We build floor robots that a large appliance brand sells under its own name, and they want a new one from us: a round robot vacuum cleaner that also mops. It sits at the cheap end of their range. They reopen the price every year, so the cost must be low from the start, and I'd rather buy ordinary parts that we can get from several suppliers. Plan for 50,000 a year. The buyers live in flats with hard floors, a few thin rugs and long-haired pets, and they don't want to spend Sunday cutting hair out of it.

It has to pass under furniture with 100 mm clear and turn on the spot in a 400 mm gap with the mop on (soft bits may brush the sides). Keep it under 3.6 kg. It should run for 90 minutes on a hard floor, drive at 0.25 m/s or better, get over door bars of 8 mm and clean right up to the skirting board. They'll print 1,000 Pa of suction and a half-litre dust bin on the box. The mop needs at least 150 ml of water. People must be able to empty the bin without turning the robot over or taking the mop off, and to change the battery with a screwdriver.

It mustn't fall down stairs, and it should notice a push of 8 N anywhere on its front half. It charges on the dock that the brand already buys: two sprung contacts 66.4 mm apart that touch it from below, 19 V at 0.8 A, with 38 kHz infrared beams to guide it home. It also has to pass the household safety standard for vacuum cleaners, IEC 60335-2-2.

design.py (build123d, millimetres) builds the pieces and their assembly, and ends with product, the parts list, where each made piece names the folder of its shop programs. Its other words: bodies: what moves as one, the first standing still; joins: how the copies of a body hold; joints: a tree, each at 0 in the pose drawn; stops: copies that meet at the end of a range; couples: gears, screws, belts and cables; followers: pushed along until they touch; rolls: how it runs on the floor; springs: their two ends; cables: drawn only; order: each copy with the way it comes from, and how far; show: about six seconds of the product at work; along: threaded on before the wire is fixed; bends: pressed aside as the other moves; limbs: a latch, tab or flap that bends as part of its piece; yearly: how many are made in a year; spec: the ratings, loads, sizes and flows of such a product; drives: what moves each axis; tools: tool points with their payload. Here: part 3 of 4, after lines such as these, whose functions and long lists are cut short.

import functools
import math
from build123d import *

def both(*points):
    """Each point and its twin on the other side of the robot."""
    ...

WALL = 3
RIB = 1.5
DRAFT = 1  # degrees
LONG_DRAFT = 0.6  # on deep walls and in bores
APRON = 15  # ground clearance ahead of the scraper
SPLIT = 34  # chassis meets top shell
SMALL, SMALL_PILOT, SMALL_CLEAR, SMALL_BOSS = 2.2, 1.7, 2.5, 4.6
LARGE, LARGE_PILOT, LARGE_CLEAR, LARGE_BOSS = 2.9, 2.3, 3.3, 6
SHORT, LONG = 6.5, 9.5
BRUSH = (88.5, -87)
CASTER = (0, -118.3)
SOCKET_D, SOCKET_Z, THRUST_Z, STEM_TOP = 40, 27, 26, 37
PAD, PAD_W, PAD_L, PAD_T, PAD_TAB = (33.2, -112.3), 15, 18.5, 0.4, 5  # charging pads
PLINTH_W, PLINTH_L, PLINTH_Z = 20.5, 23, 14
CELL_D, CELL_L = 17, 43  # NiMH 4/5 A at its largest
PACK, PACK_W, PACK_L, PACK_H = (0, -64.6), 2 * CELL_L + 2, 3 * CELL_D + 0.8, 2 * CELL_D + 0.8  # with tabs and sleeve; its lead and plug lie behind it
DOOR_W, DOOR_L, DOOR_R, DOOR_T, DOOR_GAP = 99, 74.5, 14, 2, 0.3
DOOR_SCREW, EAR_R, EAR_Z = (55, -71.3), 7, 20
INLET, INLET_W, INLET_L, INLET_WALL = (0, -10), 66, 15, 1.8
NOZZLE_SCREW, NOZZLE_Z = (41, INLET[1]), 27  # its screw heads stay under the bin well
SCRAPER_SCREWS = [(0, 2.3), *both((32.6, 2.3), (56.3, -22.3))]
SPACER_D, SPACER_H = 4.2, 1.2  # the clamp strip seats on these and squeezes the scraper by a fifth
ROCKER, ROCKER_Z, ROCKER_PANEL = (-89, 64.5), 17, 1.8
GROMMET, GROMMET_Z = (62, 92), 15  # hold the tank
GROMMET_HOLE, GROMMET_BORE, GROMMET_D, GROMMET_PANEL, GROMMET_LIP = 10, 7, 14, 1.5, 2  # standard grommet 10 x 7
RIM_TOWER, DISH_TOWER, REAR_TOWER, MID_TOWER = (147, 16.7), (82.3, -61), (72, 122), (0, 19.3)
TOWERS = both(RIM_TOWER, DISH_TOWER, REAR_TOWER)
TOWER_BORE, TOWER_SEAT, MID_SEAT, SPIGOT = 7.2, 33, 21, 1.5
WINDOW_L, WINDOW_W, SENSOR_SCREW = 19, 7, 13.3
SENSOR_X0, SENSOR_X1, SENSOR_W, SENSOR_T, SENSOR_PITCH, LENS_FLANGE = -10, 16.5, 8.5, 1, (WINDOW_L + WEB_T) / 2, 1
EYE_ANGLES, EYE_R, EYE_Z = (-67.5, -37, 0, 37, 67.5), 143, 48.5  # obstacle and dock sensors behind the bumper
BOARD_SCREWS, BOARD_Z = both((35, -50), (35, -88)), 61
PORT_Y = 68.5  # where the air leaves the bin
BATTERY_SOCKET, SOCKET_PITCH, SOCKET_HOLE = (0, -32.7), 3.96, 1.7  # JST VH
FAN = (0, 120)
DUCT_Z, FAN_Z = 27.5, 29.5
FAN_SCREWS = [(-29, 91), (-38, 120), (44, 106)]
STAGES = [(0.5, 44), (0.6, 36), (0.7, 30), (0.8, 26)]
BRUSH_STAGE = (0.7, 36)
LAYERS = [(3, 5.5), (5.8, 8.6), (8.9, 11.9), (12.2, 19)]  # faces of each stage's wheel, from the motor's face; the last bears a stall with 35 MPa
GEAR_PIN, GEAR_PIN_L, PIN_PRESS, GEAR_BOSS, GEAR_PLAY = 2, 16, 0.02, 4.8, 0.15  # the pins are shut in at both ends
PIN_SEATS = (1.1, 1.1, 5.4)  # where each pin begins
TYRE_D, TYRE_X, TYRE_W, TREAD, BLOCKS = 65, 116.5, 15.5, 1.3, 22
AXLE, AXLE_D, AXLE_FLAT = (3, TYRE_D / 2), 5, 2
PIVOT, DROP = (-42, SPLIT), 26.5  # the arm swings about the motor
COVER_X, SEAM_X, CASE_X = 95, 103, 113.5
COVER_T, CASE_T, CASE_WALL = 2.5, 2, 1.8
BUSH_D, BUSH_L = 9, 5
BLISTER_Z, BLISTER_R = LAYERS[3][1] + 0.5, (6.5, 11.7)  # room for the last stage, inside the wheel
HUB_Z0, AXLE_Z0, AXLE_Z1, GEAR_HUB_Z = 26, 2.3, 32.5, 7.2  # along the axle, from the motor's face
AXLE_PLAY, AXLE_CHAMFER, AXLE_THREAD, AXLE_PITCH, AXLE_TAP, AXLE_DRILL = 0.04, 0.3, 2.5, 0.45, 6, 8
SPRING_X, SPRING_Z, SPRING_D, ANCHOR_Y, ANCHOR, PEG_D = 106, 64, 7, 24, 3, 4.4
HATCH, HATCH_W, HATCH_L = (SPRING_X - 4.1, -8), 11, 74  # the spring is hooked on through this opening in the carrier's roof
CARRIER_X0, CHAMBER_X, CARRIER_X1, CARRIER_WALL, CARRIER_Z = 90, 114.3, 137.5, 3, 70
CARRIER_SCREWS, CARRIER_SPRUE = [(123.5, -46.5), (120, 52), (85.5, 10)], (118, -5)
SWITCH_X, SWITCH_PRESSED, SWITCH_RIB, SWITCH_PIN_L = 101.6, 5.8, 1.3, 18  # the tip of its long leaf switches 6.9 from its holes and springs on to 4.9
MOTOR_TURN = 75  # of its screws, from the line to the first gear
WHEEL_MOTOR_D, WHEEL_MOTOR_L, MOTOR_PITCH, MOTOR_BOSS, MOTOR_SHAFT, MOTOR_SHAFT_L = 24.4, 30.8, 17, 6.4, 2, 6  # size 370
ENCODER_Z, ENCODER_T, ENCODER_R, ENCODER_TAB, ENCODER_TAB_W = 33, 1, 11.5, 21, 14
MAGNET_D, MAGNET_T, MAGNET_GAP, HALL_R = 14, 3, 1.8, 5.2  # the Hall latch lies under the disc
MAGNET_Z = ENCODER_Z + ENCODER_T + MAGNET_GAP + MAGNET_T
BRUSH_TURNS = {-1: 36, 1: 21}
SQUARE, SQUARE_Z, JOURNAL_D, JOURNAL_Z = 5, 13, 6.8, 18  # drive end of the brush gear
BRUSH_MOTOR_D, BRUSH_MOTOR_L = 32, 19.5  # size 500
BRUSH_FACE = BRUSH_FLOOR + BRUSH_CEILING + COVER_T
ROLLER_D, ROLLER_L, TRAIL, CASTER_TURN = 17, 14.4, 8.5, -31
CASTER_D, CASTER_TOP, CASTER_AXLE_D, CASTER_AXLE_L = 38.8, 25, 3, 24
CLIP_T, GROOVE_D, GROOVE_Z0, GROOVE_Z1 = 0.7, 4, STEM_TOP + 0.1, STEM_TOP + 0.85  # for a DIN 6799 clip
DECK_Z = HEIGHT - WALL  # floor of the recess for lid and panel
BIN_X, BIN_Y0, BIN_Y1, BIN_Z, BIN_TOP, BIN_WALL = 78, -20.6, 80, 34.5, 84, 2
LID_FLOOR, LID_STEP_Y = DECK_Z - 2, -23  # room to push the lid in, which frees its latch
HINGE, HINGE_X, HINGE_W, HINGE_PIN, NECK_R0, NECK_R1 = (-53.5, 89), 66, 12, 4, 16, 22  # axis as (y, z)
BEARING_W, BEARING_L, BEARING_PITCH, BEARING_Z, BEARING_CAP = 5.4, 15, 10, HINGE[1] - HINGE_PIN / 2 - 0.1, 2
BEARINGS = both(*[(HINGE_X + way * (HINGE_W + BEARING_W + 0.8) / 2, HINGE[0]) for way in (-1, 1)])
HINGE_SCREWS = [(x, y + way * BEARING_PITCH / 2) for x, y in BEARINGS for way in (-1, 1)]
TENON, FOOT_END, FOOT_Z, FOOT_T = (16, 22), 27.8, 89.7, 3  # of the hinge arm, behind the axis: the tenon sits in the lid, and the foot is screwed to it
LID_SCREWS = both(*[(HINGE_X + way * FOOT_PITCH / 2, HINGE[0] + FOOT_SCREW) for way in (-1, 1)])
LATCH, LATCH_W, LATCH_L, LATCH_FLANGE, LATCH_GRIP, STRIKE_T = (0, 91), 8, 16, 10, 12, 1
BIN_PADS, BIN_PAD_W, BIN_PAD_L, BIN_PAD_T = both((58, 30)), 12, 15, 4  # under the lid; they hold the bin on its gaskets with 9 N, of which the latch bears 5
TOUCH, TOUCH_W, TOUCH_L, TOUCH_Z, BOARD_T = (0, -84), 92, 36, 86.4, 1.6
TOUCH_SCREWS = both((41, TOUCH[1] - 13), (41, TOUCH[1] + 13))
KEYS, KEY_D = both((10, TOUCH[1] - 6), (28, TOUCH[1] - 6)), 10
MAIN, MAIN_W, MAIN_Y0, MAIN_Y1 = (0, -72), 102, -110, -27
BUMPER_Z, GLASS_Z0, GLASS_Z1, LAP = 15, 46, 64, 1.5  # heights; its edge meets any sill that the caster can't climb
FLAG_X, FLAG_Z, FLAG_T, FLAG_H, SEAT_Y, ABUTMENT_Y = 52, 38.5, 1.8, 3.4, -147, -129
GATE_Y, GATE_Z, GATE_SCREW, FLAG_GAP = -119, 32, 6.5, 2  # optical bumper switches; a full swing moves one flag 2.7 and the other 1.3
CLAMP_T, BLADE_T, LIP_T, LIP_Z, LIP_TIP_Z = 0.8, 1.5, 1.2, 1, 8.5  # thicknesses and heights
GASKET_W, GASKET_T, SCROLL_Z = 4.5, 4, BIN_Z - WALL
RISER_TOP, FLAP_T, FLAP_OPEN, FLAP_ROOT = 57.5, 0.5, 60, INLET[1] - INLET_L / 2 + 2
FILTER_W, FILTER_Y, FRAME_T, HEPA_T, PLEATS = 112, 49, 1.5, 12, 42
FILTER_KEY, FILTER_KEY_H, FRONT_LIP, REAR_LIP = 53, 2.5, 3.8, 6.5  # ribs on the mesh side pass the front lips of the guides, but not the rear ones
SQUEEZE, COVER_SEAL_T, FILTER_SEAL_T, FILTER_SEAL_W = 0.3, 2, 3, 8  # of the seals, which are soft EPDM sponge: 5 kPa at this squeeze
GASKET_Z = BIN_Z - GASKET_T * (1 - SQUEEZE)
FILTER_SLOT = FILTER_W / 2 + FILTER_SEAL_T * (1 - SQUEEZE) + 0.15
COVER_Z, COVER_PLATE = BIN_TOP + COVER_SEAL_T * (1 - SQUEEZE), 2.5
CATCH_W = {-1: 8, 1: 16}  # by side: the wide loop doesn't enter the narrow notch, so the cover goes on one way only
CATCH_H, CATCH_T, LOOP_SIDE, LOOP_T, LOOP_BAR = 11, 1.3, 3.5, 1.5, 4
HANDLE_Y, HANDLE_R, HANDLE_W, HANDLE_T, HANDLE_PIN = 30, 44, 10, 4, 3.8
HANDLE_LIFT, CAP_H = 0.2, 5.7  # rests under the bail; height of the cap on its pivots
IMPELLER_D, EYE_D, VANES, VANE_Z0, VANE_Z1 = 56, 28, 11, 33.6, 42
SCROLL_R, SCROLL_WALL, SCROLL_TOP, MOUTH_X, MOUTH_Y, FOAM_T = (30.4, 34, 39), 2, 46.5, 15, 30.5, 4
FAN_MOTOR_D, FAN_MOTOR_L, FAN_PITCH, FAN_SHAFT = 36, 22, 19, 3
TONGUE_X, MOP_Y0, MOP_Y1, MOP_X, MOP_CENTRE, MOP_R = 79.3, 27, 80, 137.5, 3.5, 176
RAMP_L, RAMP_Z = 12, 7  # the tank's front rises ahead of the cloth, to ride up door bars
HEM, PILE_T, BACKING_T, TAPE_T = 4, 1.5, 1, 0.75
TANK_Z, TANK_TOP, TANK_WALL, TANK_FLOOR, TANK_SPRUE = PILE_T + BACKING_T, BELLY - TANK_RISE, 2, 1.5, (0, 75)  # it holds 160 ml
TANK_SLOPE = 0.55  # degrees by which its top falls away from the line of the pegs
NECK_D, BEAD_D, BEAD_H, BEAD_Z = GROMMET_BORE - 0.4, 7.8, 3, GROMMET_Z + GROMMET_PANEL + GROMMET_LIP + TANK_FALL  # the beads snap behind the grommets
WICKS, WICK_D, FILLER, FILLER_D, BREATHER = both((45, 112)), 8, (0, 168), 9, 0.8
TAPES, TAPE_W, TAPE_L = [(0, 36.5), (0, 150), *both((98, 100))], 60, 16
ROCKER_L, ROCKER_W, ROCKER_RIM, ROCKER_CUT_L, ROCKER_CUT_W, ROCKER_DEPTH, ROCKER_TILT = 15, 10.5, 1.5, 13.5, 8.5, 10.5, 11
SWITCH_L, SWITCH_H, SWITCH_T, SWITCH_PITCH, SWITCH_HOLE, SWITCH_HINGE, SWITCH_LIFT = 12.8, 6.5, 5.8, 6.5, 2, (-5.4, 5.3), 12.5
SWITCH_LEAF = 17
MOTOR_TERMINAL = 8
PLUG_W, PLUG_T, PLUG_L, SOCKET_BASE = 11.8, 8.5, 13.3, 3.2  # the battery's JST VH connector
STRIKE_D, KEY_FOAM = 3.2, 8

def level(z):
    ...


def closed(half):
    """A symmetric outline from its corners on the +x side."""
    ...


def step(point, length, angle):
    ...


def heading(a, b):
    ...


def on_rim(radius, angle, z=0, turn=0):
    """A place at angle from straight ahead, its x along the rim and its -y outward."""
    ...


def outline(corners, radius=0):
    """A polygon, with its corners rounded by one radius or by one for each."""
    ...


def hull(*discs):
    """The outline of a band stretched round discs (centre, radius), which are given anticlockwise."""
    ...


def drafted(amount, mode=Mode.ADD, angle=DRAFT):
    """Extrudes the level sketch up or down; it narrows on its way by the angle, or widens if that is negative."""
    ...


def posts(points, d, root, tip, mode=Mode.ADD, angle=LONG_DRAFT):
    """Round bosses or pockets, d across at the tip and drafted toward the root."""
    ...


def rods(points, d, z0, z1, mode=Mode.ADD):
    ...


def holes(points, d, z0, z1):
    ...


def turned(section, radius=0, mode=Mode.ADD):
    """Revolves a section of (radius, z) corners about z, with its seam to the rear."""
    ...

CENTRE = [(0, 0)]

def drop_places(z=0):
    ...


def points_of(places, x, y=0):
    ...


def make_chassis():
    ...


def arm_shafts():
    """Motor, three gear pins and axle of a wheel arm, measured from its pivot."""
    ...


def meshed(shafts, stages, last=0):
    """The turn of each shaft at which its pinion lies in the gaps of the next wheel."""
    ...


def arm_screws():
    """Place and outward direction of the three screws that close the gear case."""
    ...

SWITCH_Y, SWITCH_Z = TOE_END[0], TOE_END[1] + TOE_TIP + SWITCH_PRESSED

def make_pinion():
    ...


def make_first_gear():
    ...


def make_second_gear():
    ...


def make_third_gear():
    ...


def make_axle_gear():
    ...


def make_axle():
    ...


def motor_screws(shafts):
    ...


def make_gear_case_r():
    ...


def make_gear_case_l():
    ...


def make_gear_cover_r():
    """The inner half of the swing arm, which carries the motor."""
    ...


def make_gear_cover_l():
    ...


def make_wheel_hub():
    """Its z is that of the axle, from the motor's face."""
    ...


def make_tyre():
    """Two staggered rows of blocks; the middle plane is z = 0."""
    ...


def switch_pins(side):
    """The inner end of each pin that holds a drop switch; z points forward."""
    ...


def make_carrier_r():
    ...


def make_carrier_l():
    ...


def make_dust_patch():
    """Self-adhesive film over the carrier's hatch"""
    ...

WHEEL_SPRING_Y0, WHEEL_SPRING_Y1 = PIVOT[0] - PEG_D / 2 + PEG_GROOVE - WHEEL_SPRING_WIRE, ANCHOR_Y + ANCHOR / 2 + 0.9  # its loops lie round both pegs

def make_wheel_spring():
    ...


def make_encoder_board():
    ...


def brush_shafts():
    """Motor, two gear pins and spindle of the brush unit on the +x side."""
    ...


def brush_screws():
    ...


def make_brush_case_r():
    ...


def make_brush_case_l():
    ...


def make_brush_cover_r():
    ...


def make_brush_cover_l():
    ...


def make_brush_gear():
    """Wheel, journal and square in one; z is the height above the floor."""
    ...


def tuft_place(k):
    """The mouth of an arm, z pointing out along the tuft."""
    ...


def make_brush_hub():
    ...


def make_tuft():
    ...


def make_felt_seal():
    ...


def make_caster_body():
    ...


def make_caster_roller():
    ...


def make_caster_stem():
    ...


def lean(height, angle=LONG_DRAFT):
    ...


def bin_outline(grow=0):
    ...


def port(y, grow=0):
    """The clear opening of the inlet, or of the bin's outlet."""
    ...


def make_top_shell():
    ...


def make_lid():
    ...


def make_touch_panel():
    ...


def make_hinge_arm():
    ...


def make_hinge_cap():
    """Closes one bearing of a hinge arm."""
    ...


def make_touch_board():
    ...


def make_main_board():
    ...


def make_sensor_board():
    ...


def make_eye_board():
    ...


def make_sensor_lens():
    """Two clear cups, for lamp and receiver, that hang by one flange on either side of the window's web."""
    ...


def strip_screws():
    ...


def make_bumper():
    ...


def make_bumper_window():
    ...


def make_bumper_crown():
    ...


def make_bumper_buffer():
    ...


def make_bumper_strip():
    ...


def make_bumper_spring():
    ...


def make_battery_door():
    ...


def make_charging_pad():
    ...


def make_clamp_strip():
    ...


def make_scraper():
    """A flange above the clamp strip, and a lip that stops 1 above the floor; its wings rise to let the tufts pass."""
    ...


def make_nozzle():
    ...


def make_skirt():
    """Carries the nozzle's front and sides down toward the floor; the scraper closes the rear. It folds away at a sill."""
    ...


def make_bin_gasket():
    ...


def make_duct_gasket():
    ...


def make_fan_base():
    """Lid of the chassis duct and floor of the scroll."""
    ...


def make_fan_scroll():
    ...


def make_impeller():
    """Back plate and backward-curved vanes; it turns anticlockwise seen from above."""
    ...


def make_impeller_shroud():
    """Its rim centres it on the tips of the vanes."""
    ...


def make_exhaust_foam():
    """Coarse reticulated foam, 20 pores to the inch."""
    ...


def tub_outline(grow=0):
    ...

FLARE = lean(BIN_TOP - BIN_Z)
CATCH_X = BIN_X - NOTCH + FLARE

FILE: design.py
def make_bin():
    """Dust comes up the riser at the front; clean air leaves by the chamber behind the filter. It holds 0.68 litre in all, 0.51 of it for dust."""
    w, floor, x = BIN_WALL, BIN_Z + BIN_WALL, FILTER_SLOT
    back = FILTER_Y + FRAME_T + HEPA_T + 0.6
    with BuildPart() as room:
        with BuildSketch(level(floor)):
            add(tub_outline(-w))
        drafted(BIN_TOP - floor, angle=-LONG_DRAFT)
        with BuildSketch(level(RISER_TOP)):
            add(outline(closed([(INLET_W / 2, BIN_Y0 - 1), (INLET_W / 2, INLET[1] + INLET_L / 2 + 0.4)]), 3))
        drafted(BIN_Z - RISER_TOP, Mode.SUBTRACT, -LONG_DRAFT)
        with BuildSketch(level(BIN_TOP)):  # walls of the chamber, with guides for the filter
            y = FILTER_Y - 0.6
            Polygon((x - FRONT_LIP, y - 1.2), (x + 1.2, y - 1.2), (x + 1.2, BIN_Y1 + 1), (x, BIN_Y1 + 1), (x, back + 1.2), (x - REAR_LIP, back + 1.2), (x - REAR_LIP, back), (x, back), (x, y),
                    (x - FRONT_LIP, y), align=None)
            mirror(about=Plane.YZ)
        drafted(BIN_Z - BIN_TOP, Mode.SUBTRACT, -0.5)
    with BuildPart() as tub:
        with BuildSketch(level(BIN_Z)):
            add(tub_outline())
        drafted(BIN_TOP - BIN_Z, angle=-LONG_DRAFT)
        with BuildSketch(level(BIN_TOP)):  # catches
            for side, wide in CATCH_W.items():
                with Locations((side * CATCH_X, HANDLE_Y)):
                    Rectangle(2 * CATCH_T, wide)
        drafted(-CATCH_H, angle=LONG_DRAFT)
        for side, wide in CATCH_W.items():  # and their ramps
            with BuildSketch(Plane.XZ.offset(-HANDLE_Y)):
                Polygon(*[(side * (CATCH_X + out), BIN_TOP - down) for out, down in ((0.05, 0), (2, 5), (2, 0))[::side]], align=None)
            extrude(amount=wide / 2 + 1, both=True, mode=Mode.SUBTRACT)
        add(room.part, mode=Mode.SUBTRACT)
        with BuildSketch(level(RISER_TOP)):
            add(port(INLET[1], -0.2))
        drafted(BIN_Z - RISER_TOP, Mode.SUBTRACT, -LONG_DRAFT)
        with BuildSketch(level(BIN_Z)):
            add(port(PORT_Y))
        extrude(amount=w, mode=Mode.SUBTRACT)
    return tub.part


def bin_cover_blank():
    top, tip, x = COVER_Z + COVER_PLATE, BIN_TOP - CATCH_H - LOOP_BAR, CATCH_X + 0.3
    with BuildPart() as cover:
        with BuildSketch(level(COVER_Z)):
            add(bin_outline(FLARE))
        drafted(COVER_PLATE)
        with BuildSketch(level(COVER_Z)):  # loops that snap 0.8 deep under the catches, and that a fingernail lifts off
            for side, wide in CATCH_W.items():
                with Locations((side * (x + LOOP_T / 2), HANDLE_Y)):
                    Rectangle(LOOP_T, wide + 2 * LOOP_SIDE)
        drafted(tip - COVER_Z, angle=0.5)
        seat = DECK_Z - BIN_PAD_T * (1 - SQUEEZE)
        for z, inset, mode in ((seat, 0, Mode.ADD), (seat - COVER_PLATE, COVER_PLATE, Mode.SUBTRACT)):  # raised seats for the lid's pads
            with BuildSketch(level(z)):
                with Locations(*BIN_PADS):
                    RectangleRounded(BIN_PAD_W + 2 - 2 * inset, BIN_PAD_L + 2 - 2 * inset, 3 - inset)
            drafted(top - seat, mode, -DRAFT)
        with BuildSketch(level(top)):  # locates the handle's cap
            add(cap_outline(-1.6))
            add(cap_outline(-2.8), mode=Mode.SUBTRACT)
            with Locations(*[(0, HANDLE_Y + way * (HANDLE_R - HANDLE_W / 2)) for way in (-1, 1)]):  # and carries the bail, folded either way
                SlotOverall(10, 2)
        extrude(amount=HANDLE_LIFT)
    return cover.part


def loop_cores():
    """The eyes of the cover's two loops, run on outward."""
    length = 30
    return [Pos(side * (CATCH_X + length / 2), HANDLE_Y, BIN_TOP - CATCH_H - 0.02) * Box(length, wide + 0.6, CATCH_H + 0.8, align=(Align.CENTER, Align.CENTER, Align.MIN), mode=Mode.PRIVATE)
            for side, wide in CATCH_W.items()]


def make_bin_cover():
    cores = loop_cores()
    with BuildPart() as cover:
        add(bin_cover_blank())
        add(cores, mode=Mode.SUBTRACT)
    return cover.part


def make_cover_seal():
    """Lies on the bin's rim, on the filter and on the walls of the clean chamber."""
    y = FILTER_Y + FRAME_T
    with BuildPart() as seal:
        with BuildSketch():
            add(tub_outline(FLARE))
            add(tub_outline(FLARE - GASKET_W), mode=Mode.SUBTRACT)
            add(outline(closed([(FILTER_SLOT + 2.6, y), (FILTER_SLOT + 2.6, BIN_Y1 - 1), (FILTER_SLOT - 1.4, BIN_Y1 - 1), (FILTER_SLOT - 1.4, y + 5)])))
        extrude(amount=COVER_SEAL_T)
    return seal.part


def cap_outline(grow=0):
    with BuildSketch() as sketch:
        with Locations((0, HANDLE_Y)):
            RectangleRounded(2 * (HANDLE_R - HANDLE_W - 0.5 + grow), 12 + 2 * grow, 3.5 + grow)
    return sketch.sketch


HANDLE_Z = COVER_Z + COVER_PLATE + HANDLE_LIFT + HANDLE_T / 2


def make_handle_cap():
    z = COVER_Z + COVER_PLATE
    with BuildPart() as cap:
        with BuildSketch(level(z)):
            add(cap_outline())
        drafted(CAP_H)
        with BuildSketch(level(z)):
            add(cap_outline(-1.5))
        drafted(CAP_H - 1.3, Mode.SUBTRACT)
        with BuildSketch(Plane.YZ):
            add(hull(((HANDLE_Y, HANDLE_Z), HANDLE_PIN / 2 + 0.12), ((HANDLE_Y, z - 2), HANDLE_PIN / 2 + 0.2)))
        extrude(amount=HANDLE_R, both=True, mode=Mode.SUBTRACT)
    return cap.part


def make_bin_handle():
    """A bail that folds flat either way; its pivots lie on x."""
    with BuildPart() as handle:
        with BuildSketch():
            Circle(HANDLE_R)
            Circle(HANDLE_R - HANDLE_W, mode=Mode.SUBTRACT)
            Rectangle(3 * HANDLE_R, 2 * HANDLE_R, align=(Align.CENTER, Align.MAX), mode=Mode.INTERSECT)
        drafted(HANDLE_T / 2, angle=3)
        mirror(about=Plane.XY)
        with Locations(*[Location((side * (HANDLE_R - 8.5), 0, 0), (0, 90, 0)) for side in (-1, 1)]):
            Cylinder(HANDLE_PIN / 2, 15)
    return handle.part


def make_inlet_flap():
    """Glued along its front edge; 100 Pa of suction lifts it, and it springs shut when the fan stops."""
    with BuildPart() as flap:
        with BuildSketch(level(RISER_TOP)):
            with Locations((0, INLET[1] + 0.5)):
                RectangleRounded(INLET_W - 0.6, INLET_L + 2, 2)
        extrude(amount=FLAP_T)
    return flap.part


FILTER_H = BIN_TOP - BIN_Z - BIN_WALL - FILTER_SEAL_T * (1 - SQUEEZE)


def make_filter_frame():
    """Carries the coarse mesh; z points downstream."""
    with BuildPart() as frame:
        with BuildSketch():
            RectangleRounded(FILTER_W, FILTER_H, 0.5)
            with GridLocations(17.5, FILTER_H / 2 - 2, 6, 2):
                RectangleRounded(15.5, FILTER_H / 2 - 4, 1, mode=Mode.SUBTRACT)
        extrude(amount=FRAME_T)
        with BuildSketch():
            with Locations(*both((FILTER_KEY, 0))):
                Rectangle(RIB, FILTER_H - 1)
        drafted(-FILTER_KEY_H)
        with BuildSketch(level(FRAME_T)):
            RectangleRounded(FILTER_W, FILTER_H, 0.5)
            Rectangle(FILTER_W - 3, FILTER_H - 3, mode=Mode.SUBTRACT)
        drafted(HEPA_T, angle=0.5)
    return frame.part


def make_filter_mesh():
    with BuildPart() as mesh:
        with BuildSketch():
            RectangleRounded(FILTER_W - 3.4, FILTER_H - 3.4, 1)
        extrude(amount=0.5)
    return mesh.part


def mop_outline(inset=0, wider=0, longer=0):
    x, tongue, y0, y1, r = MOP_X + wider - inset, TONGUE_X - inset, MOP_Y0 - longer + inset, MOP_Y1 + inset, MOP_R - inset
    with BuildSketch() as sketch:
        add(outline(closed([(tongue, y0), (tongue, y1), (x, y1), (x, 2 * MOP_R)]), [8 - inset, 9 + inset, 9 - inset, 0, 0, 9 - inset, 9 + inset, 8 - inset]))
        with Locations((0, MOP_CENTRE)):
            Circle(r, mode=Mode.INTERSECT)
        fillet(sketch.vertices().filter_by(lambda v: abs(abs(v.X) - x) < 0.01 and v.Y > y1 + 15), 36 - inset)
    return sketch.sketch


def tank_outline(inset=0):
    return mop_outline(inset + 0.6, 1.8, RAMP_L)


def under_ramp(up=0):
    """The section, in (y, z), of all that lies under the ramp at the tank's front or, raised, under its inside."""
    front, rise = MOP_Y0 - 2 * RAMP_L, RAMP_Z - TANK_Z
    return outline([(front, TANK_Z - rise + up), (MOP_Y0 + RAMP_L, TANK_Z - rise + up), (front, TANK_Z + 2 * rise + up)])


def make_tank():
    floor, top = TANK_Z + TANK_FLOOR, TANK_TOP - TANK_WALL
    with BuildPart() as room:
        with BuildSketch(level(top)):
            add(tank_outline(TANK_WALL))
        drafted(floor - top)
        extrude(Plane.YZ * under_ramp(TANK_FLOOR + 0.1), MOP_X, both=True, mode=Mode.SUBTRACT)
    with BuildPart() as tank:
        with BuildSketch(level(top)):
            add(tank_outline())
        drafted(TANK_Z - top)
        extrude(Plane.YZ * under_ramp(), MOP_X, both=True, mode=Mode.SUBTRACT)
        add(room.part, mode=Mode.SUBTRACT)
        with BuildSketch(level(floor)):  # baffles, which also carry the top
            with Locations((0, 57), (0, 127), *both((45, 50), (45, 88), (80, 123), (45, 145)), (0, 92)):
                SlotOverall(18, 1.2, rotation=90)
        drafted(top - floor)
        for z, grow, mode in ((floor, TANK_WALL, Mode.ADD), (TANK_Z, 0, Mode.SUBTRACT)):  # the tapes lie in pockets, so that the whole floor bears on the cloth
            with BuildSketch(level(z)):
                with Locations(*TAPES):
                    RectangleRounded(TAPE_W + 1 + 2 * grow, TAPE_L + 1 + 2 * grow, 2 + grow)
            drafted(2 * TAPE_T, mode)
        posts(WICKS, WICK_D + 2.4, floor, floor + 1)
        holes(WICKS, WICK_D - 1, TANK_Z, floor + 1)
    return tank.part


def over_pegs(way):
    """The section, in (y, z), of the room between the tank's top and the beads: ahead of the pegs or behind them."""
    y, reach = GROMMET[1], 110
    return outline([(y, TANK_TOP), (y + way * reach, TANK_TOP - lean(reach, TANK_SLOPE)), (y + way * reach, BEAD_Z), (y, BEAD_Z)][::way])


def tank_top_blank():
    under = TANK_TOP - TANK_WALL
    with BuildPart() as top:
        with BuildSketch(level(under)):
            add(tank_outline())
        extrude(amount=TANK_WALL)
        for way in (-1, 1):
            extrude(Plane.YZ * over_pegs(way), MOP_R, both=True, mode=Mode.SUBTRACT)
        with BuildSketch(level(under)):  # tongue for the weld
            add(tank_outline(TANK_WALL + 0.1))
            add(tank_outline(TANK_WALL + 1.1), mode=Mode.SUBTRACT)
        extrude(amount=-1)
        posts(both(GROMMET), BEAD_D, TANK_TOP - 0.1, BEAD_Z + BEAD_H)
        chamfer(top.edges().group_by(Axis.Z)[-1], 2, 1)
        posts(both(GROMMET), 3.4, under, BEAD_Z + BEAD_H - TANK_WALL, Mode.SUBTRACT)
        holes([FILLER], FILLER_D, under, TANK_TOP)
    return top.part


def neck_cores():
    """The necks under the beads of both pegs: a front and a rear half, run on outward."""
    cores = []
    for way in (-1, 1):
        with BuildPart() as core:
            extrude(Plane.YZ * over_pegs(way), GROMMET[0] + BEAD_D, both=True)
            holes(both(GROMMET), NECK_D, TANK_TOP - 1, BEAD_Z)
        cores.append(core.part)
    return cores


def make_tank_top():
    cores = neck_cores()
    with BuildPart() as top:
        add(tank_top_blank())
        add(cores, mode=Mode.SUBTRACT)
    return top.part


def make_tank_plug():
    """Its breather lets in the air that takes the water's place."""
    r = FILLER_D / 2
    with BuildPart() as plug:
        turned([(BREATHER / 2, 2), (r + 2.3, 2), (r + 2.5, 0), (r + 0.4, 0), (r + 0.25, -3.2), (r - 0.4, -4), (r - 1.7, -4), (r - 1.9, 0), (BREATHER / 2 + 0.1, 0)])
    return plug.part


def make_wick():
    with BuildPart() as wick:
        rods(CENTRE, WICK_D, 0, 5)
    return wick.part


def make_mop_pile():
    with BuildPart() as pile:
        extrude(mop_outline(HEM), PILE_T)
    return pile.part


def make_mop_backing():
    with BuildPart() as backing:
        extrude(mop_outline(0.3), BACKING_T)
    return backing.part


def make_mop_binding():
    with BuildPart() as binding:
        with BuildSketch():
            add(mop_outline())
            add(mop_outline(HEM), mode=Mode.SUBTRACT)
        extrude(amount=1)
    return binding.part


def pan_screw(d, length, head, high, pointed):
    """Cross-recessed; the head bears on z = 0."""
    r, tip = d / 2, (0.1 * d, 0.8 * d) if pointed else (0.38 * d, 0.12 * d)
    with BuildPart() as screw:
        turned([(0, -length), (tip[0], -length), (r, tip[1] - length), (r, 0), (head / 2, 0), (head / 2, 0.52 * high), (0.32 * head, high), (0, high)])
        for plane in (Plane.XZ, Plane.YZ):
            with BuildSketch(plane):
                Polygon((-0.26 * head, high), (-0.06 * head, 0.25 * high), (0.06 * head, 0.25 * high), (0.26 * head, high), align=None)
            extrude(amount=0.06 * head, both=True, mode=Mode.SUBTRACT)
    return screw.part


def make_short_screw():
    return pan_screw(SMALL, SHORT, 4.2, 1.83, True)


def make_long_screw():
    return pan_screw(SMALL, LONG, 4.2, 1.83, True)


def make_body_screw():
    return pan_screw(LARGE, LONG, 5.5, 2.41, True)


def make_motor_screw():
    return pan_screw(2.5, 5, 5, 2.1, False)


def make_hub_screw():
    return pan_screw(2.5, 6, 5, 2.1, False)


def dowel(d, length):
    with BuildPart() as pin:
        rods(CENTRE, d, 0, length)
        chamfer(pin.edges().filter_by(GeomType.CIRCLE), d / 10)
    return pin.part


def make_gear_pin():
    return dowel(GEAR_PIN, GEAR_PIN_L)


def make_brush_pin():
    return dowel(GEAR_PIN, 14)


def make_switch_pin():
    return dowel(SWITCH_HOLE + 0.06, SWITCH_PIN_L)  # over its grooves


def make_caster_axle():
    return dowel(CASTER_AXLE_D, CASTER_AXLE_L)

def make_axle_bush():
    with BuildPart() as bush:
        rods(CENTRE, BUSH_D, 0, BUSH_L)
        holes(CENTRE, AXLE_D, 0, BUSH_L)
        chamfer(bush.edges().filter_by(GeomType.CIRCLE), 0.2)
    return bush.part


def make_caster_clip():
    with BuildPart() as clip:
        with BuildSketch():
            Circle(4.5)
            Circle(2, mode=Mode.SUBTRACT)
            Polygon((0, -1.67), (2, -1.67), (5, -2.8), (5, 2.8), (2, 1.67), (0, 1.67), align=None, mode=Mode.SUBTRACT)
        extrude(amount=CLIP_T)
    return clip.part


def motor_can(d, length, boss, shaft, pitch, brushless=False):
    """Its face lies on z = 0 and the can at -z; two M2.5 threads lie along x."""
    with BuildPart() as motor:
        turned([(0, 1.6), (boss / 2, 1.6), (boss / 2, 0), (d / 2, 0), (d / 2, -length), (3.2, -length), (3.2, -length - 1.4), (0, -length - 1.4)], [0, 0, 0, 0.9, 0.4, 0, 0, 0])
        with Locations(*[(x, y, -length - 2) for x, y in both((MOTOR_TERMINAL, 0))[brushless:]]):
            Box(*((5, 9, 4) if brushless else (0.4, 1.9, 4)))  # socket or terminals
        holes(CENTRE, shaft + 0.04, -length - 2, 2)
        holes(both((pitch / 2, 0)), 2.5, -4.5, 0)
    return motor.part


def shaft_rod(d, z0, z1):
    with BuildPart() as shaft:
        rods(CENTRE, d, z0, z1)
        chamfer(shaft.edges().filter_by(GeomType.CIRCLE), 0.2)
    return shaft.part


def make_wheel_motor():
    return motor_can(WHEEL_MOTOR_D, WHEEL_MOTOR_L, MOTOR_BOSS, MOTOR_SHAFT, MOTOR_PITCH)


def make_wheel_motor_shaft():
    return shaft_rod(MOTOR_SHAFT, -MAGNET_Z - 0.2, MOTOR_SHAFT_L)


def make_brush_motor():
    return motor_can(BRUSH_MOTOR_D, BRUSH_MOTOR_L, MOTOR_BOSS, MOTOR_SHAFT, MOTOR_PITCH)


def make_brush_motor_shaft():
    return shaft_rod(MOTOR_SHAFT, -BRUSH_MOTOR_L - 1, MOTOR_SHAFT_L)


def make_fan_motor():
    return motor_can(FAN_MOTOR_D, FAN_MOTOR_L, 8, FAN_SHAFT, FAN_PITCH, brushless=True)


def make_fan_motor_shaft():
    return shaft_rod(FAN_SHAFT, -FAN_MOTOR_L - 1, SCROLL_TOP + 6 - VANE_Z1)


def make_encoder_magnet():
    with BuildPart() as magnet:
        rods(CENTRE, MAGNET_D, 0, MAGNET_T)
        holes(CENTRE, MOTOR_SHAFT - 0.05, 0, MAGNET_T)
    return magnet.part


def make_rocker_housing():
    with BuildPart() as housing:
        with BuildSketch():
            RectangleRounded(ROCKER_L, ROCKER_W, 1)
        extrude(amount=ROCKER_RIM)
        chamfer(housing.faces().sort_by(Axis.Z)[-1].edges(), 0.5)
        with Locations((0, 0, -ROCKER_DEPTH / 2)):
            Box(ROCKER_CUT_L - 0.3, ROCKER_CUT_W - 0.3, ROCKER_DEPTH)
        with BuildSketch(Plane.XZ):  # snap wedges
            end = ROCKER_CUT_L / 2 - 0.2
            Polygon((end, -0.8), (end + 0.75, -2.4), (end, -ROCKER_DEPTH * 0.65), align=None)
            mirror(about=Plane.YZ)
        extrude(amount=ROCKER_CUT_W * 0.22, both=True)
        with Locations((0, 0, -4)):
            Box(ROCKER_CUT_L - 2.3, ROCKER_CUT_W - 1.7, ROCKER_L, align=(Align.CENTER, Align.CENTER, Align.MIN), mode=Mode.SUBTRACT)
        with Locations(Location((0, 0, ROCKER_RIM / 2), (90, 0, 0))):
            Cylinder(0.65, ROCKER_CUT_W - 0.8, mode=Mode.SUBTRACT)
        with Locations(*[(x, 0, -ROCKER_DEPTH - 3) for x in (0, 5)]):
            Box(0.8, 2.8, 6)
    return housing.part


def make_rocker():
    """Level, with its pivot on y."""
    r, slope, top = ROCKER_CUT_L / 2 - 1.3, math.tan(math.radians(ROCKER_TILT)), ROCKER_RIM / 2 + 0.3
    with BuildPart() as rocker:
        with BuildSketch(Plane.XZ):
            Circle(r)
            Polygon((0, top), (-r, top + r * slope), (-r, -2), (r, -2), (r, top + r * slope), align=None, mode=Mode.INTERSECT)
        extrude(amount=ROCKER_CUT_W / 2 - 1, both=True)
        with Locations(Location((0, 0, 0), (90, 0, 0))):
            Cylinder(0.6, ROCKER_CUT_W - 0.9)
    return rocker.part


def make_drop_switch():
    """Subminiature microswitch, its middle plane on z = 0 and its lever at +y."""
    with BuildPart() as case:
        with Locations((0, SWITCH_H / 2 - 1.5, 0)):
            Box(SWITCH_L, SWITCH_H, SWITCH_T)
        chamfer(case.edges().filter_by(Axis.Z), 0.4)
        holes(both((SWITCH_PITCH / 2, 0)), SWITCH_HOLE, -SWITCH_T, SWITCH_T)
        holes([SWITCH_HINGE], 1.3, -1.7, 1.7)
        with Locations((-1.5, 3.6, 0)):
            Box(2.5, 2.8, 1.7, mode=Mode.SUBTRACT)
        with Locations(*[(x, -3.25, 0) for x in (-5.08, 0, 5.08)]):
            Box(0.5, 3.5, 1.2)
    return case.part


def make_drop_switch_lever():
    """Along x from its hinge, with the plunger that follows it."""
    with BuildPart() as lever:
        Cylinder(0.6, 3.2)
        Box(SWITCH_LEAF, 0.3, 3.2, align=(Align.MIN, Align.CENTER, Align.CENTER))
        with Locations(Location((3.9, -1, 0), (90, 0, 0))):
            Cylinder(0.75, 2)
    return lever.part


def make_bumper_switch():
    """Slotted optical switch; its beam crosses the slot along x."""
    with BuildPart() as gate:
        with BuildSketch():
            Rectangle(12, 5)
            add(hull(((0, 0), 2.4), ((0, GATE_SCREW), 2.8)))
        extrude(amount=2)
        Box(12, 5, 10, align=(Align.CENTER, Align.CENTER, Align.MIN))
        with Locations((0, 0, 8.5)):
            Box(4, 6, 10, mode=Mode.SUBTRACT)
        holes([(0, GATE_SCREW)], SMALL_CLEAR, 0, 2)
    return gate.part


def make_battery():
    """Twelve cells in a shrink sleeve: six sticks of two, in two layers."""
    with BuildPart() as pack:
        with BuildSketch(Plane.YZ):
            RectangleRounded(PACK_L, PACK_H, CELL_D / 2 + 0.4, align=(Align.CENTER, Align.MIN))
        extrude(amount=PACK_W / 2, both=True)
        fillet(pack.edges().filter_by(Axis.X, reverse=True), 1.5)
    return pack.part


def make_battery_plug():
    """It hangs from the socket's base, which lies on z = 0."""
    with BuildPart() as plug:
        Box(PLUG_W, PLUG_T, PLUG_L, align=(Align.CENTER, Align.CENTER, Align.MAX))
        Box(PLUG_W - 3, 1.1, 8, align=(Align.CENTER, Align.CENTER, Align.MAX), mode=Mode.SUBTRACT)
    return plug.part


def make_battery_socket():
    with BuildPart() as socket:
        Box(PLUG_W, PLUG_T, SOCKET_BASE, align=(Align.CENTER, Align.CENTER, Align.MIN))
        Box(PLUG_W - 2.96, 1.14, 7.7, align=(Align.CENTER, Align.CENTER, Align.MAX))
    return socket.part


def make_lid_latch():
    with BuildPart() as latch:
        Box(LATCH_W, LATCH_W, LATCH_L, align=(Align.CENTER, Align.CENTER, Align.MAX))
        Box(LATCH_FLANGE, LATCH_FLANGE, 1, align=(Align.CENTER, Align.CENTER, Align.MAX))
        with BuildSketch(Plane.XZ):  # snap wedges
            Polygon((LATCH_W / 2 - 0.1, -LATCH_GRIP - 0.1), (LATCH_W / 2 - 0.1, 0.5 - LATCH_L), (LATCH_W / 2 + 0.6, -LATCH_GRIP - 0.1), align=None)
            mirror(about=Plane.YZ)
        extrude(amount=2, both=True)
        holes(CENTRE, STRIKE_D + 0.6, -9, 0)
    return latch.part


def make_lid_strike():
    with BuildPart() as strike:
        Box(LATCH_W, LATCH_W, STRIKE_T, align=(Align.CENTER, Align.CENTER, Align.MIN))
        turned([(0, 0), (1, 0), (1, -6), (STRIKE_D / 2, -6), (STRIKE_D / 2, -7), (0.6, -8.5), (0, -8.5)])
    return strike.part


def make_bin_pad():
    with BuildPart() as pad:
        Box(BIN_PAD_W, BIN_PAD_L, BIN_PAD_T, align=(Align.CENTER, Align.CENTER, Align.MAX))
    return pad.part


def make_filter_seal():
    """Foam tape round the sides and foot of the filter frame."""
    x, y, t = FILTER_W / 2, FILTER_H / 2, FILTER_SEAL_T
    with BuildPart() as seal:
        with BuildSketch():
            add(outline(closed([(x, y), (x, -y), (x + t, -y), (x + t, y + t)]), [0.5, 0, 0, 1, 1, 0, 0, 0.5]))
        extrude(amount=FILTER_SEAL_W)
    return seal.part


def make_key_contact():
    with BuildPart() as contact:
        rods(CENTRE, KEY_D - 1, 0, KEY_FOAM)
    return contact.part


def make_hepa_filter():
    """A pleated pack of 0.031 square metres in a border; z points downstream."""
    w, h, t = FILTER_W - 3.05, FILTER_H - 3.05, HEPA_T - 0.5
    with BuildPart() as pack:
        with BuildSketch():
            Rectangle(w, h)
            Rectangle(w - 3, h - 3, mode=Mode.SUBTRACT)
        extrude(amount=t)
        with BuildSketch(Plane.XZ):
            ridge = [((k / PLEATS / 2 - 0.5) * (w - 2), 0.3 + (t - 2.4) * (k % 2)) for k in range(2 * PLEATS + 1)]
            Polygon(*ridge, *[(x, z + 1.8) for x, z in reversed(ridge)], align=None)
        extrude(amount=h / 2 - 1, both=True)
    return pack.part


def make_tank_grommet():
    """The panel's upper face lies on z = 0."""
    t, lip = GROMMET_PANEL, GROMMET_LIP
    with BuildPart() as grommet:
        rods(CENTRE, GROMMET_D, 0, lip)
        rods(CENTRE, GROMMET_D, -t - lip, -t)
        fillet(grommet.edges(), 0.4 * lip)
        rods(CENTRE, GROMMET_HOLE, -t, 0)
        holes(CENTRE, GROMMET_BORE, -t - lip, lip)
        fillet(grommet.edges().filter_by(GeomType.CIRCLE).filter_by(lambda e: abs(e.radius - GROMMET_BORE / 2) < 0.01), 0.2 * lip)
    return grommet.part


def make_tape():
    with BuildPart() as tape:
        with BuildSketch():
            RectangleRounded(TAPE_W, TAPE_L, 2)
        extrude(amount=TAPE_T)
    return tape.part


SIDES = {"L": -1, "R": 1}
UP, DOWN, FORWARD, ACROSS = [0, 0, 1], [0, 0, -1], [0, -1, 0], [1, 0, 0]


def upright(points, z, turn=0):
    return [Location((x, y, z), (0, 0, turn)) for x, y in points]


def inverted(points, z):
    return [Location((x, y, z), (180, 0, 0)) for x, y in points]


def on_arm(side, at, z, turn=0, way=1):
    """A place on a wheel arm: at from its pivot, z outward from the motor's face."""
    return Location(Plane((side * (COVER_X + z), PIVOT[0] + at[0], PIVOT[1] + at[1]), x_dir=(0, *step((0, 0), 1, turn)), z_dir=(side * way, 0, 0)))


def on_shaft(k, z, way=1):
    """Shaft k of both wheel arms, turned into mesh."""
    return [on_arm(side, arm_shafts()[k], z, meshed(arm_shafts(), STAGES)[k], way) for side in SIDES.values()]


def on_brush(side, at, z, turn=0, way=1):
    """A place in a brush unit, z down from the motor's face."""
    x, y = step((0, 0), 1, turn)
    return Location(Plane((side * at[0], at[1], BRUSH_FACE - z), x_dir=(side * x, y, 0), z_dir=(0, 0, -way)))


def on_spindle(k, z):
    """Shaft k of both brush units, turned into mesh."""
    turns = {side: meshed(brush_shafts(), [*STAGES[:2], BRUSH_STAGE], 90 - side * (90 - BRUSH_TURNS[side])) for side in SIDES.values()}
    return [on_brush(side, brush_shafts()[k], z, turns[side][k]) for side in SIDES.values()]


def across(side, z=0):
    """For a piece whose z lies along the product's x, and whose x and y lie along its y and z."""
    return Location(Plane((side, 0, z), x_dir=(0, 1, 0), z_dir=(1, 0, 0)))


BRUSH_PLACES = [Location((side * BRUSH[0], BRUSH[1], 0), (0, 0, BRUSH_TURNS[side])) for side in SIDES.values()]
CASTER_PLACE = Location((*CASTER, 0), (0, 0, CASTER_TURN))
ROLLER_PLACE = CASTER_PLACE * Location((0, TRAIL, ROLLER_D / 2), (0, 90, 0))
ROCKER_PLACE = Location(Plane((*ROCKER, ROCKER_Z), x_dir=(0, -1, 0), z_dir=DOWN))
SWITCH_PLACES = [Location(Plane((side * SWITCH_X, SWITCH_Y, SWITCH_Z), x_dir=(side, 0, 0), z_dir=(0, side, 0))) for side in SIDES.values()]
ENCODER_TURN = heading(*arm_shafts()[:2]) + MOTOR_TURN
FILTER_PLACE = Location((0, FILTER_Y, BIN_TOP - FILTER_H / 2), (-90, 0, 0))
FAN_PLACE = Location((*FAN, SCROLL_TOP + 2), (180, 0, 0))
CLAMP_Z = APRON - SPACER_H - CLAMP_T
PACK_Z = APRON + DOOR_T + 0.1
SENSOR_Z = SPLIT + LENS_FLANGE + SENSOR_T
DROP_BOARDS = [place * Rot(180, 0, 0) for place in drop_places(SENSOR_Z)]
EYE_BOARDS = [on_rim(EYE_R - SENSOR_T / 2, a, EYE_Z + SENSOR_W / 2) * Rot(90, 0, 0) for a in EYE_ANGLES]
ENCODER_BOARDS = [on_arm(side, (0, 0), -ENCODER_Z, ENCODER_TURN, -1) for side in SIDES.values()]
BRUSH_MOTORS = [on_brush(side, brush_shafts()[0], 0, heading(*brush_shafts()[:2]) + MOTOR_TURN) for side in SIDES.values()]
SCREWS = {
    "Short screw": {
        "nozzle": upright(both(NOZZLE_SCREW), NOZZLE_Z + 2),
        "sensors": upright(points_of(drop_places(), SENSOR_SCREW), SENSOR_Z),
        "gates": upright(both((FLAG_X, GATE_Y + GATE_SCREW)), GATE_Z + 2),
        "board": upright(BOARD_SCREWS, BOARD_Z + BOARD_T),
        "touch": inverted(TOUCH_SCREWS, TOUCH_Z),
        "hinges": inverted(HINGE_SCREWS, BEARING_Z - BEARING_CAP),
        "strip": inverted(strip_screws(), BUMPER_Z + 1.2),
        "scraper": inverted(SCRAPER_SCREWS, CLAMP_Z),
        "door": inverted(both(DOOR_SCREW), EAR_Z),
        **{f"brush {mark}": inverted([(side * BRUSH[0], BRUSH[1])], 11.3) for mark, side in SIDES.items()},
    },
    "Long screw": {
        **{f"arm {mark}": [on_arm(side, at, SEAM_X - COVER_X - WALL, way=-1) for at, _ in arm_screws()] for mark, side in SIDES.items()},
        "brush units": upright(both(*brush_screws()), BRUSH_FACE),
        "fan": upright(FAN_SCREWS, SCROLL_Z + 2),
        "lid": inverted(LID_SCREWS, FOOT_Z - FOOT_T),
    },
    "Body screw": {
        "carriers": upright(both(*CARRIER_SCREWS), SPLIT + WALL),
        "shell": inverted(TOWERS, TOWER_SEAT) + inverted([MID_TOWER], MID_SEAT),
    },
    "Motor screw": {
        **{f"wheel motor {mark}": [on_arm(side, at, COVER_T) for at in motor_screws(arm_shafts())] for mark, side in SIDES.items()},
        **{f"brush motor {mark}": [on_brush(side, at, COVER_T) for at in motor_screws(brush_shafts())] for mark, side in SIDES.items()},
        "fan motor": inverted(both((FAN_PITCH / 2, FAN[1])), SCROLL_TOP),
    },
}


def screw_places(kind):
    return [place for places in SCREWS[kind].values() for place in places]


def copies(piece, places):
    return [place * piece for place in places]


if __name__ == "__main__":
    sides = list(SIDES.values())
    rest = Location()
    assembly = Compound(children=[
        rest * make_chassis(),  # Chassis-1
        rest * make_top_shell(),  # Top shell-1
        rest * make_lid(),  # Lid-1
        *copies(make_hinge_arm(), [across(side * HINGE_X) * Pos(*HINGE) for side in sides]),  # Hinge arm
        *copies(make_hinge_cap(), upright(BEARINGS, BEARING_Z)),  # Hinge cap
        Location((*LATCH, LID_FLOOR)) * make_lid_latch(),  # Lid latch-1
        Location((*LATCH, DECK_Z)) * make_lid_strike(),  # Lid strike-1
        *copies(make_bin_pad(), upright(BIN_PADS, DECK_Z)),  # Bin pad
        rest * make_touch_panel(),  # Touch panel-1
        Location((*TOUCH, TOUCH_Z)) * make_touch_board(),  # Touch board-1
        *copies(make_key_contact(), upright(KEYS, TOUCH_Z + BOARD_T)),  # Key contact
        Location((*MAIN, BOARD_Z)) * make_main_board(),  # Main board-1
        Location((*PACK, PACK_Z)) * make_battery(),  # Battery-1
        Location((*BATTERY_SOCKET, BOARD_Z - SOCKET_BASE)) * make_battery_plug(),  # Battery plug-1
        Location((*BATTERY_SOCKET, BOARD_Z - SOCKET_BASE)) * make_battery_socket(),  # Battery socket-1
        rest * make_battery_door(),  # Battery door-1
        *copies(make_charging_pad(), upright(both(PAD), PLINTH_Z - PAD_T)),  # Charging pad
        ROCKER_PLACE * make_rocker_housing(),  # Power switch-1
        ROCKER_PLACE * Location((0, 0, ROCKER_RIM / 2), (0, -ROCKER_TILT, 0)) * make_rocker(),  # Rocker-1
        *copies(make_sensor_lens(), drop_places(SPLIT)),  # Sensor lens
        *copies(make_sensor_board(), DROP_BOARDS),  # Sensor board
        *copies(make_eye_board(), EYE_BOARDS),  # Eye board
        rest * make_bumper(),  # Bumper-1
        rest * make_bumper_window(),  # Bumper window-1
        rest * make_bumper_crown(),  # Bumper crown-1
        rest * make_bumper_buffer(),  # Bumper buffer-1
        rest * make_bumper_strip(),  # Bumper strip-1
        *copies(make_bumper_spring(), [Location((side * FLAG_X, SEAT_Y, FLAG_Z), (-90, 0, 0)) for side in sides]),  # Bumper spring
        *copies(make_bumper_switch(), upright(both((FLAG_X, GATE_Y)), GATE_Z)),  # Bumper switch
        rest * make_carrier_l(),  # Carrier L-1
        rest * make_carrier_r(),  # Carrier R-1
        *copies(make_dust_patch(), upright(both(HATCH), CARRIER_Z + CARRIER_WALL)),  # Dust patch
        across(-COVER_X) * Pos(*PIVOT) * make_gear_case_l(),  # Gear case L-1
        across(COVER_X) * Pos(*PIVOT) * make_gear_case_r(),  # Gear case R-1
        across(-COVER_X) * Pos(*PIVOT) * make_gear_cover_l(),  # Gear cover L-1
        across(COVER_X) * Pos(*PIVOT) * make_gear_cover_r(),  # Gear cover R-1
        *copies(make_wheel_motor(), [on_arm(side, (0, 0), 0, ENCODER_TURN) for side in sides]),  # Wheel motor
        *copies(make_wheel_motor_shaft(), on_shaft(0, 0)),  # Wheel motor shaft
        *copies(make_encoder_board(), ENCODER_BOARDS),  # Encoder board
        *copies(make_encoder_magnet(), on_shaft(0, -MAGNET_Z)),  # Encoder magnet
        *copies(make_pinion(), on_shaft(0, LAYERS[0][0] - 0.2) + on_spindle(0, LAYERS[0][0] - 0.2)),  # Pinion
        *copies(make_first_gear(), on_shaft(1, LAYERS[0][0]) + on_spindle(1, LAYERS[0][0])),  # First gear
        *copies(make_second_gear(), on_shaft(2, LAYERS[1][0]) + on_spindle(2, LAYERS[1][0])),  # Second gear
        *copies(make_third_gear(), on_shaft(3, LAYERS[2][0])),  # Third gear
        *copies(make_axle_gear(), on_shaft(4, LAYERS[3][0])),  # Axle gear
        *copies(make_gear_pin(), [on_arm(side, at, z) for side in sides for at, z in zip(arm_shafts()[1:4], PIN_SEATS)]),  # Gear pin
        *copies(make_axle(), on_shaft(4, AXLE_Z0)),  # Axle
        *copies(make_axle_bush(), on_shaft(4, 2) + on_shaft(4, BLISTER_Z - 0.3)),  # Axle bush
        *copies(make_wheel_hub(), on_shaft(4, 0)),  # Wheel hub
        *copies(make_tyre(), on_shaft(4, TYRE_X + TYRE_W / 2 - COVER_X)),  # Tyre
        *copies(make_hub_screw(), on_shaft(4, AXLE_Z1 + 2)),  # Hub screw
        *copies(make_wheel_spring(), [Location((side * SPRING_X, WHEEL_SPRING_Y0, SPRING_Z), (-90, 0, 90)) for side in sides]),  # Wheel spring
        *copies(make_drop_switch(), SWITCH_PLACES),  # Drop switch
        *copies(make_drop_switch_lever(), [place * Location((*SWITCH_HINGE, 0), (0, 0, SWITCH_LIFT)) for place in SWITCH_PLACES]),  # Drop switch lever
        *copies(make_switch_pin(), [place for side in sides for place in switch_pins(side)]),  # Switch pin
        rest * make_brush_case_l(),  # Brush case L-1
        rest * make_brush_case_r(),  # Brush case R-1
        rest * make_brush_cover_l(),  # Brush cover L-1
        rest * make_brush_cover_r(),  # Brush cover R-1
        *copies(make_brush_motor(), BRUSH_MOTORS),  # Brush motor
        *copies(make_brush_motor_shaft(), on_spindle(0, 0)),  # Brush motor shaft
        *copies(make_brush_pin(), [on_brush(side, at, 1.2) for side in sides for at in brush_shafts()[1:3]]),  # Brush pin
        *copies(make_brush_gear(), BRUSH_PLACES),  # Brush gear
        *copies(make_felt_seal(), upright(both(BRUSH), JOURNAL_Z)),  # Felt seal
        *copies(make_brush_hub(), BRUSH_PLACES),  # Brush hub
        *copies(make_tuft(), [place * tuft_place(k) for place in BRUSH_PLACES for k in range(3)]),  # Tuft
        CASTER_PLACE * make_caster_body(),  # Caster body-1
        CASTER_PLACE * make_caster_stem(),  # Caster stem-1
        CASTER_PLACE * Pos(0, 0, STEM_TOP + 0.12) * make_caster_clip(),  # Caster clip-1
        ROLLER_PLACE * make_caster_roller(),  # Caster roller-1
        ROLLER_PLACE * Pos(0, 0, -CASTER_AXLE_L / 2) * make_caster_axle(),  # Caster axle-1
        rest * make_nozzle(),  # Nozzle-1
        rest * make_skirt(),  # Skirt-1
        rest * make_scraper(),  # Scraper-1
        Location((0, 0, CLAMP_Z)) * make_clamp_strip(),  # Clamp strip-1
        *copies(make_bin_gasket(), upright([INLET, (0, PORT_Y)], GASKET_Z)),  # Bin gasket
        rest * make_bin(),  # Bin-1
        rest * make_bin_cover(),  # Bin cover-1
        Location((0, 0, COVER_Z - COVER_SEAL_T)) * make_cover_seal(),  # Cover seal-1
        Location((0, HANDLE_Y, HANDLE_Z)) * make_bin_handle(),  # Bin handle-1
        rest * make_handle_cap(),  # Handle cap-1
        rest * make_inlet_flap(),  # Inlet flap-1
        FILTER_PLACE * make_filter_frame(),  # Filter frame-1
        FILTER_PLACE * make_filter_seal(),  # Filter seal-1
        FILTER_PLACE * Pos(0, 0, FRAME_T) * make_filter_mesh(),  # Filter mesh-1
        FILTER_PLACE * Pos(0, 0, FRAME_T + 0.5) * make_hepa_filter(),  # HEPA filter-1
        Location((0, 0, FAN_Z - 3)) * make_duct_gasket(),  # Duct gasket-1
        rest * make_fan_base(),  # Fan base-1
        rest * make_fan_scroll(),  # Fan scroll-1
        FAN_PLACE * make_fan_motor(),  # Fan motor-1
        FAN_PLACE * make_fan_motor_shaft(),  # Fan motor shaft-1
        Location((*FAN, 0)) * make_impeller(),  # Impeller-1
        Location((*FAN, 0)) * make_impeller_shroud(),  # Impeller shroud-1
        Location(((SCROLL_R[2] + MOUTH_X) / 2, FAN[1] + MOUTH_Y - FOAM_T, (SCROLL_TOP + SCROLL_Z) / 2), (-90, 0, 0)) * make_exhaust_foam(),  # Exhaust foam-1
        *copies(make_tank_grommet(), upright(both(GROMMET), GROMMET_Z + GROMMET_PANEL)),  # Tank grommet
        rest * make_tank(),  # Tank-1
        rest * make_tank_top(),  # Tank top-1
        Location((*FILLER, TANK_TOP - lean(FILLER[1] - GROMMET[1], TANK_SLOPE)), (-TANK_SLOPE, 0, 0)) * make_tank_plug(),  # Tank plug-1
        *copies(make_wick(), upright(WICKS, TANK_Z - 0.4)),  # Wick
        *copies(make_tape(), upright(TAPES, TANK_Z + TAPE_T)),  # Hook tape
        *copies(make_tape(), upright(TAPES, TANK_Z)),  # Loop tape
        Location((0, 0, PILE_T)) * make_mop_backing(),  # Mop backing-1
        rest * make_mop_pile(),  # Mop pile-1
        Location((0, 0, PILE_T - 1)) * make_mop_binding(),  # Mop binding-1
        *copies(make_short_screw(), screw_places("Short screw")),  # Short screw
        *copies(make_long_screw(), screw_places("Long screw")),  # Long screw
        *copies(make_body_screw(), screw_places("Body screw")),  # Body screw
        *copies(make_motor_screw(), screw_places("Motor screw")),  # Motor screw
    ])


def named(piece, *numbers):
    return [f"{piece}-{k}" for k in numbers]


def screws(group):
    """The copies of one group of screws."""
    for kind, groups in SCREWS.items():
        names = [name for name, places in groups.items() for _ in places]
        if group in names:
            return [f"{kind}-{k + 1}" for k, name in enumerate(names) if name == group]


def made(material, finish, *names, **more):
    return {name: {"folder": name.lower().replace(" ", "_"), "material": material, "finish": finish, **more} for name in names}


def motor_unit(name, sold_as, grams, shaft_grams, pitch):
    threads = [{"male": False, "d": 2.5, "pitch": 0.45, "from": [x, 0, 0], "to": [x, 0, -4.5]} for x, _ in both((pitch / 2, 0))]
    return {name: {"bought": sold_as, "material": "steel", "finish": "zinc steel", "grams": grams, "threads": threads},
            f"{name} shaft": {"bought": sold_as, "material": "steel", "finish": "steel", "grams": shaft_grams}}


def put(names, way=None, travel=20):
    return {"put": names if isinstance(names, list) else [names], **({"from": way, "travel": travel} if way else {})}


def group(name, *steps):
    return {"group": name, "steps": list(steps)}


def hinge(name, on, at, axis, **more):
    return {"name": name, "type": "hinge", "on": on, "moves": name, "at": list(at), "axis": list(axis), **more}


BLACK, GLOSS, GOLD, WHITE = "#48464a plastic", "#232225 plastic", "#c9a66b paint", "white plastic"
ROCKER_UNIT = "KCD11-101 snap-in rocker switch, on-off, 6 A at low voltage"
SWITCH_UNIT = "lever microswitch 12.8 x 6.5 x 5.8, holes 6.5 apart, 17 mm spring leaf, changeover, 3 A"
LATCH_UNIT = "snap-in push-push latch 8 x 8 x 16, with strike"
PACK_UNIT = "NiMH battery pack 14.4 V 2200 mAh, 12 cells 4/5 A, with thermistor, resettable fuse, 65 C thermal cut-out and lead"
pieces = {
    **made("ABS", BLACK, "Chassis", "Bumper", "Bumper strip", "Carrier L", "Carrier R", "Fan base", "Fan scroll"),
    **made("ABS", GOLD, "Top shell", "Lid", "Bumper crown"),
    **made("ABS", "#e8921e plastic", "Nozzle"),
    **made("PC", "#e8921e plastic", "Bin handle"),
    **made("PC", BLACK, "Hinge arm", "Battery door"),
    **made("ABS", "#6b6b70 plastic", "Tank", "Tank top"),
    **made("ABS", WHITE, "Impeller", "Impeller shroud", "Filter frame"),
    **made("PC", "#15151a plastic", "Touch panel", "Bumper window"),
    **made("PC", "clear", "Sensor lens", "Bin", "Bin cover", "Handle cap"),
    **made("PA6-GF30", GLOSS, "Gear case L", "Gear case R", "Gear cover L", "Gear cover R", "Wheel hub", "Hinge cap"),
    **made("acetal (POM)", WHITE, "Pinion", "Second gear", "Axle gear"),
    **made("PA6", "#e9e2c8 plastic", "First gear", "Third gear"),
    **made("PA6", GLOSS, "Brush gear"),
    **made("acetal (POM)", GLOSS, "Brush case L", "Brush case R", "Brush cover L", "Brush cover R", "Caster body", "Caster roller"),
    **made("PP", GLOSS, "Brush hub"),
    **made("rubber", "#3a3738 rubber", "Tyre"),
    **made("rubber", "#8a4c0c rubber", "Inlet flap"),
    **made("rubber", "#e8921e rubber", "Skirt"),
    **made("silicone", "#5c524c rubber", "Scraper", "Tank plug"),
    **made("foam", "black foam", "Bin gasket", "Duct gasket", "Cover seal", "Exhaust foam"),
    **made("felt", "white felt", "Felt seal", "Wick"),
    **made("fabric", "#aed6f4 fabric", "Mop pile", "Mop backing"),
    **made("fabric", "white fabric", "Filter mesh"),
    **made("PET", BLACK, "Dust patch"),
    **made("stainless steel 304", "stainless steel", "Clamp strip"),
    **made("brass C260", "nickel", "Charging pad", set=True),
    **made("stainless steel 303", "stainless steel", "Axle",
           threads=[{"male": False, "d": AXLE_THREAD, "pitch": AXLE_PITCH, "from": [0, 0, AXLE_Z1 - AXLE_Z0], "to": [0, 0, AXLE_Z1 - AXLE_Z0 - AXLE_TAP]}]),
    **made("cold-heading steel C10C", "zinc steel", "Caster stem"),
    **made("stainless steel 304", "stainless steel", "Wheel spring"),
    **made("spring steel", "blackened steel", "Bumper spring"),
    **made("FR4", "green", "Main board", "Touch board", "Encoder board"),

    **made("FR4", "black", "Sensor board", "Eye board"),
    **motor_unit("Wheel motor", "brushed DC motor 370, 12 V 0.35 A, 6200 rpm, 5 mN m, double shaft, knurled", 51, 1, MOTOR_PITCH),
    **motor_unit("Brush motor", "brushed DC motor 500, 12 V 0.15 A, 5600 rpm, 1.6 mN m, knurled shaft", 45, 0.6, MOTOR_PITCH),
    **motor_unit("Fan motor", "brushless fan motor with driver, 14.4 V 14 W, 1.5 A at most, 15000 rpm, 36 x 22, knurled shaft", 85, 1.9, FAN_PITCH),
    "Battery": {"bought": PACK_UNIT, "material": "NiMH cells", "finish": "green plastic", "grams": 440},
    "Battery plug": {"bought": "JST VHR-3N plug, keyed, 10 A, crimped on the pack's lead", "material": "pa66", "finish": WHITE, "grams": 1.2},
    "Battery socket": {"bought": "JST B3P-VH board socket, keyed, 10 A", "material": "pa66, tinned brass", "finish": WHITE, "grams": 0.8},
    "Power switch": {"bought": ROCKER_UNIT, "material": "pa66", "finish": GLOSS, "grams": 1.4},
    "Rocker": {"bought": ROCKER_UNIT, "material": "pa66", "finish": GLOSS, "grams": 0.5},
    "Drop switch": {"bought": SWITCH_UNIT, "material": "pbt", "finish": "black plastic", "grams": 0.5},
    "Drop switch lever": {"bought": SWITCH_UNIT, "material": "stainless steel 301", "finish": "stainless steel", "grams": 0.1},
    "Bumper switch": {"bought": "slotted optical sensor with screw ear, 4 mm slot, 3.3 V", "material": "PC", "finish": "black plastic", "grams": 0.8},
    "Encoder magnet": {"bought": "magnetic encoder disc 14 x 3, six poles on its face, plastic-bonded, pressed on a 2 mm shaft", "material": "bonded ferrite", "finish": "dark grey plastic", "grams": 1.6},
    "Lid latch": {"bought": LATCH_UNIT, "material": "acetal", "finish": "black plastic", "grams": 1.2},
    "Lid strike": {"bought": LATCH_UNIT, "material": "ABS", "finish": "black plastic", "grams": 0.1},
    "Bin pad": {"bought": "self-adhesive foam pad 12 x 15 x 4, 25 kPa at 30%", "material": "foam", "finish": "black foam", "grams": 0.1},
    "Filter seal": {"bought": "self-adhesive foam tape 8 x 3, 5 kPa at 30%, cut to length", "material": "foam", "finish": "black foam", "grams": 0.5},
    "Key contact": {"bought": "conductive foam pad 9 x 8, self-adhesive", "material": "foam", "finish": "grey foam", "grams": 0.1},
    "HEPA filter": {"bought": "pleated HEPA filter pack 109 x 42 x 11.5, class E11", "material": "paper", "finish": "white paper", "grams": 13.5},
    "Tank grommet": {"bought": "rubber grommet for a 10 mm hole, 10 x 7, 1.5 mm panel", "material": "rubber", "finish": "black rubber", "grams": 0.68, "flexible": True},
    "Hook tape": {"bought": "hook and loop tape 16 wide", "material": "fabric", "finish": "white fabric", "grams": 0.4},
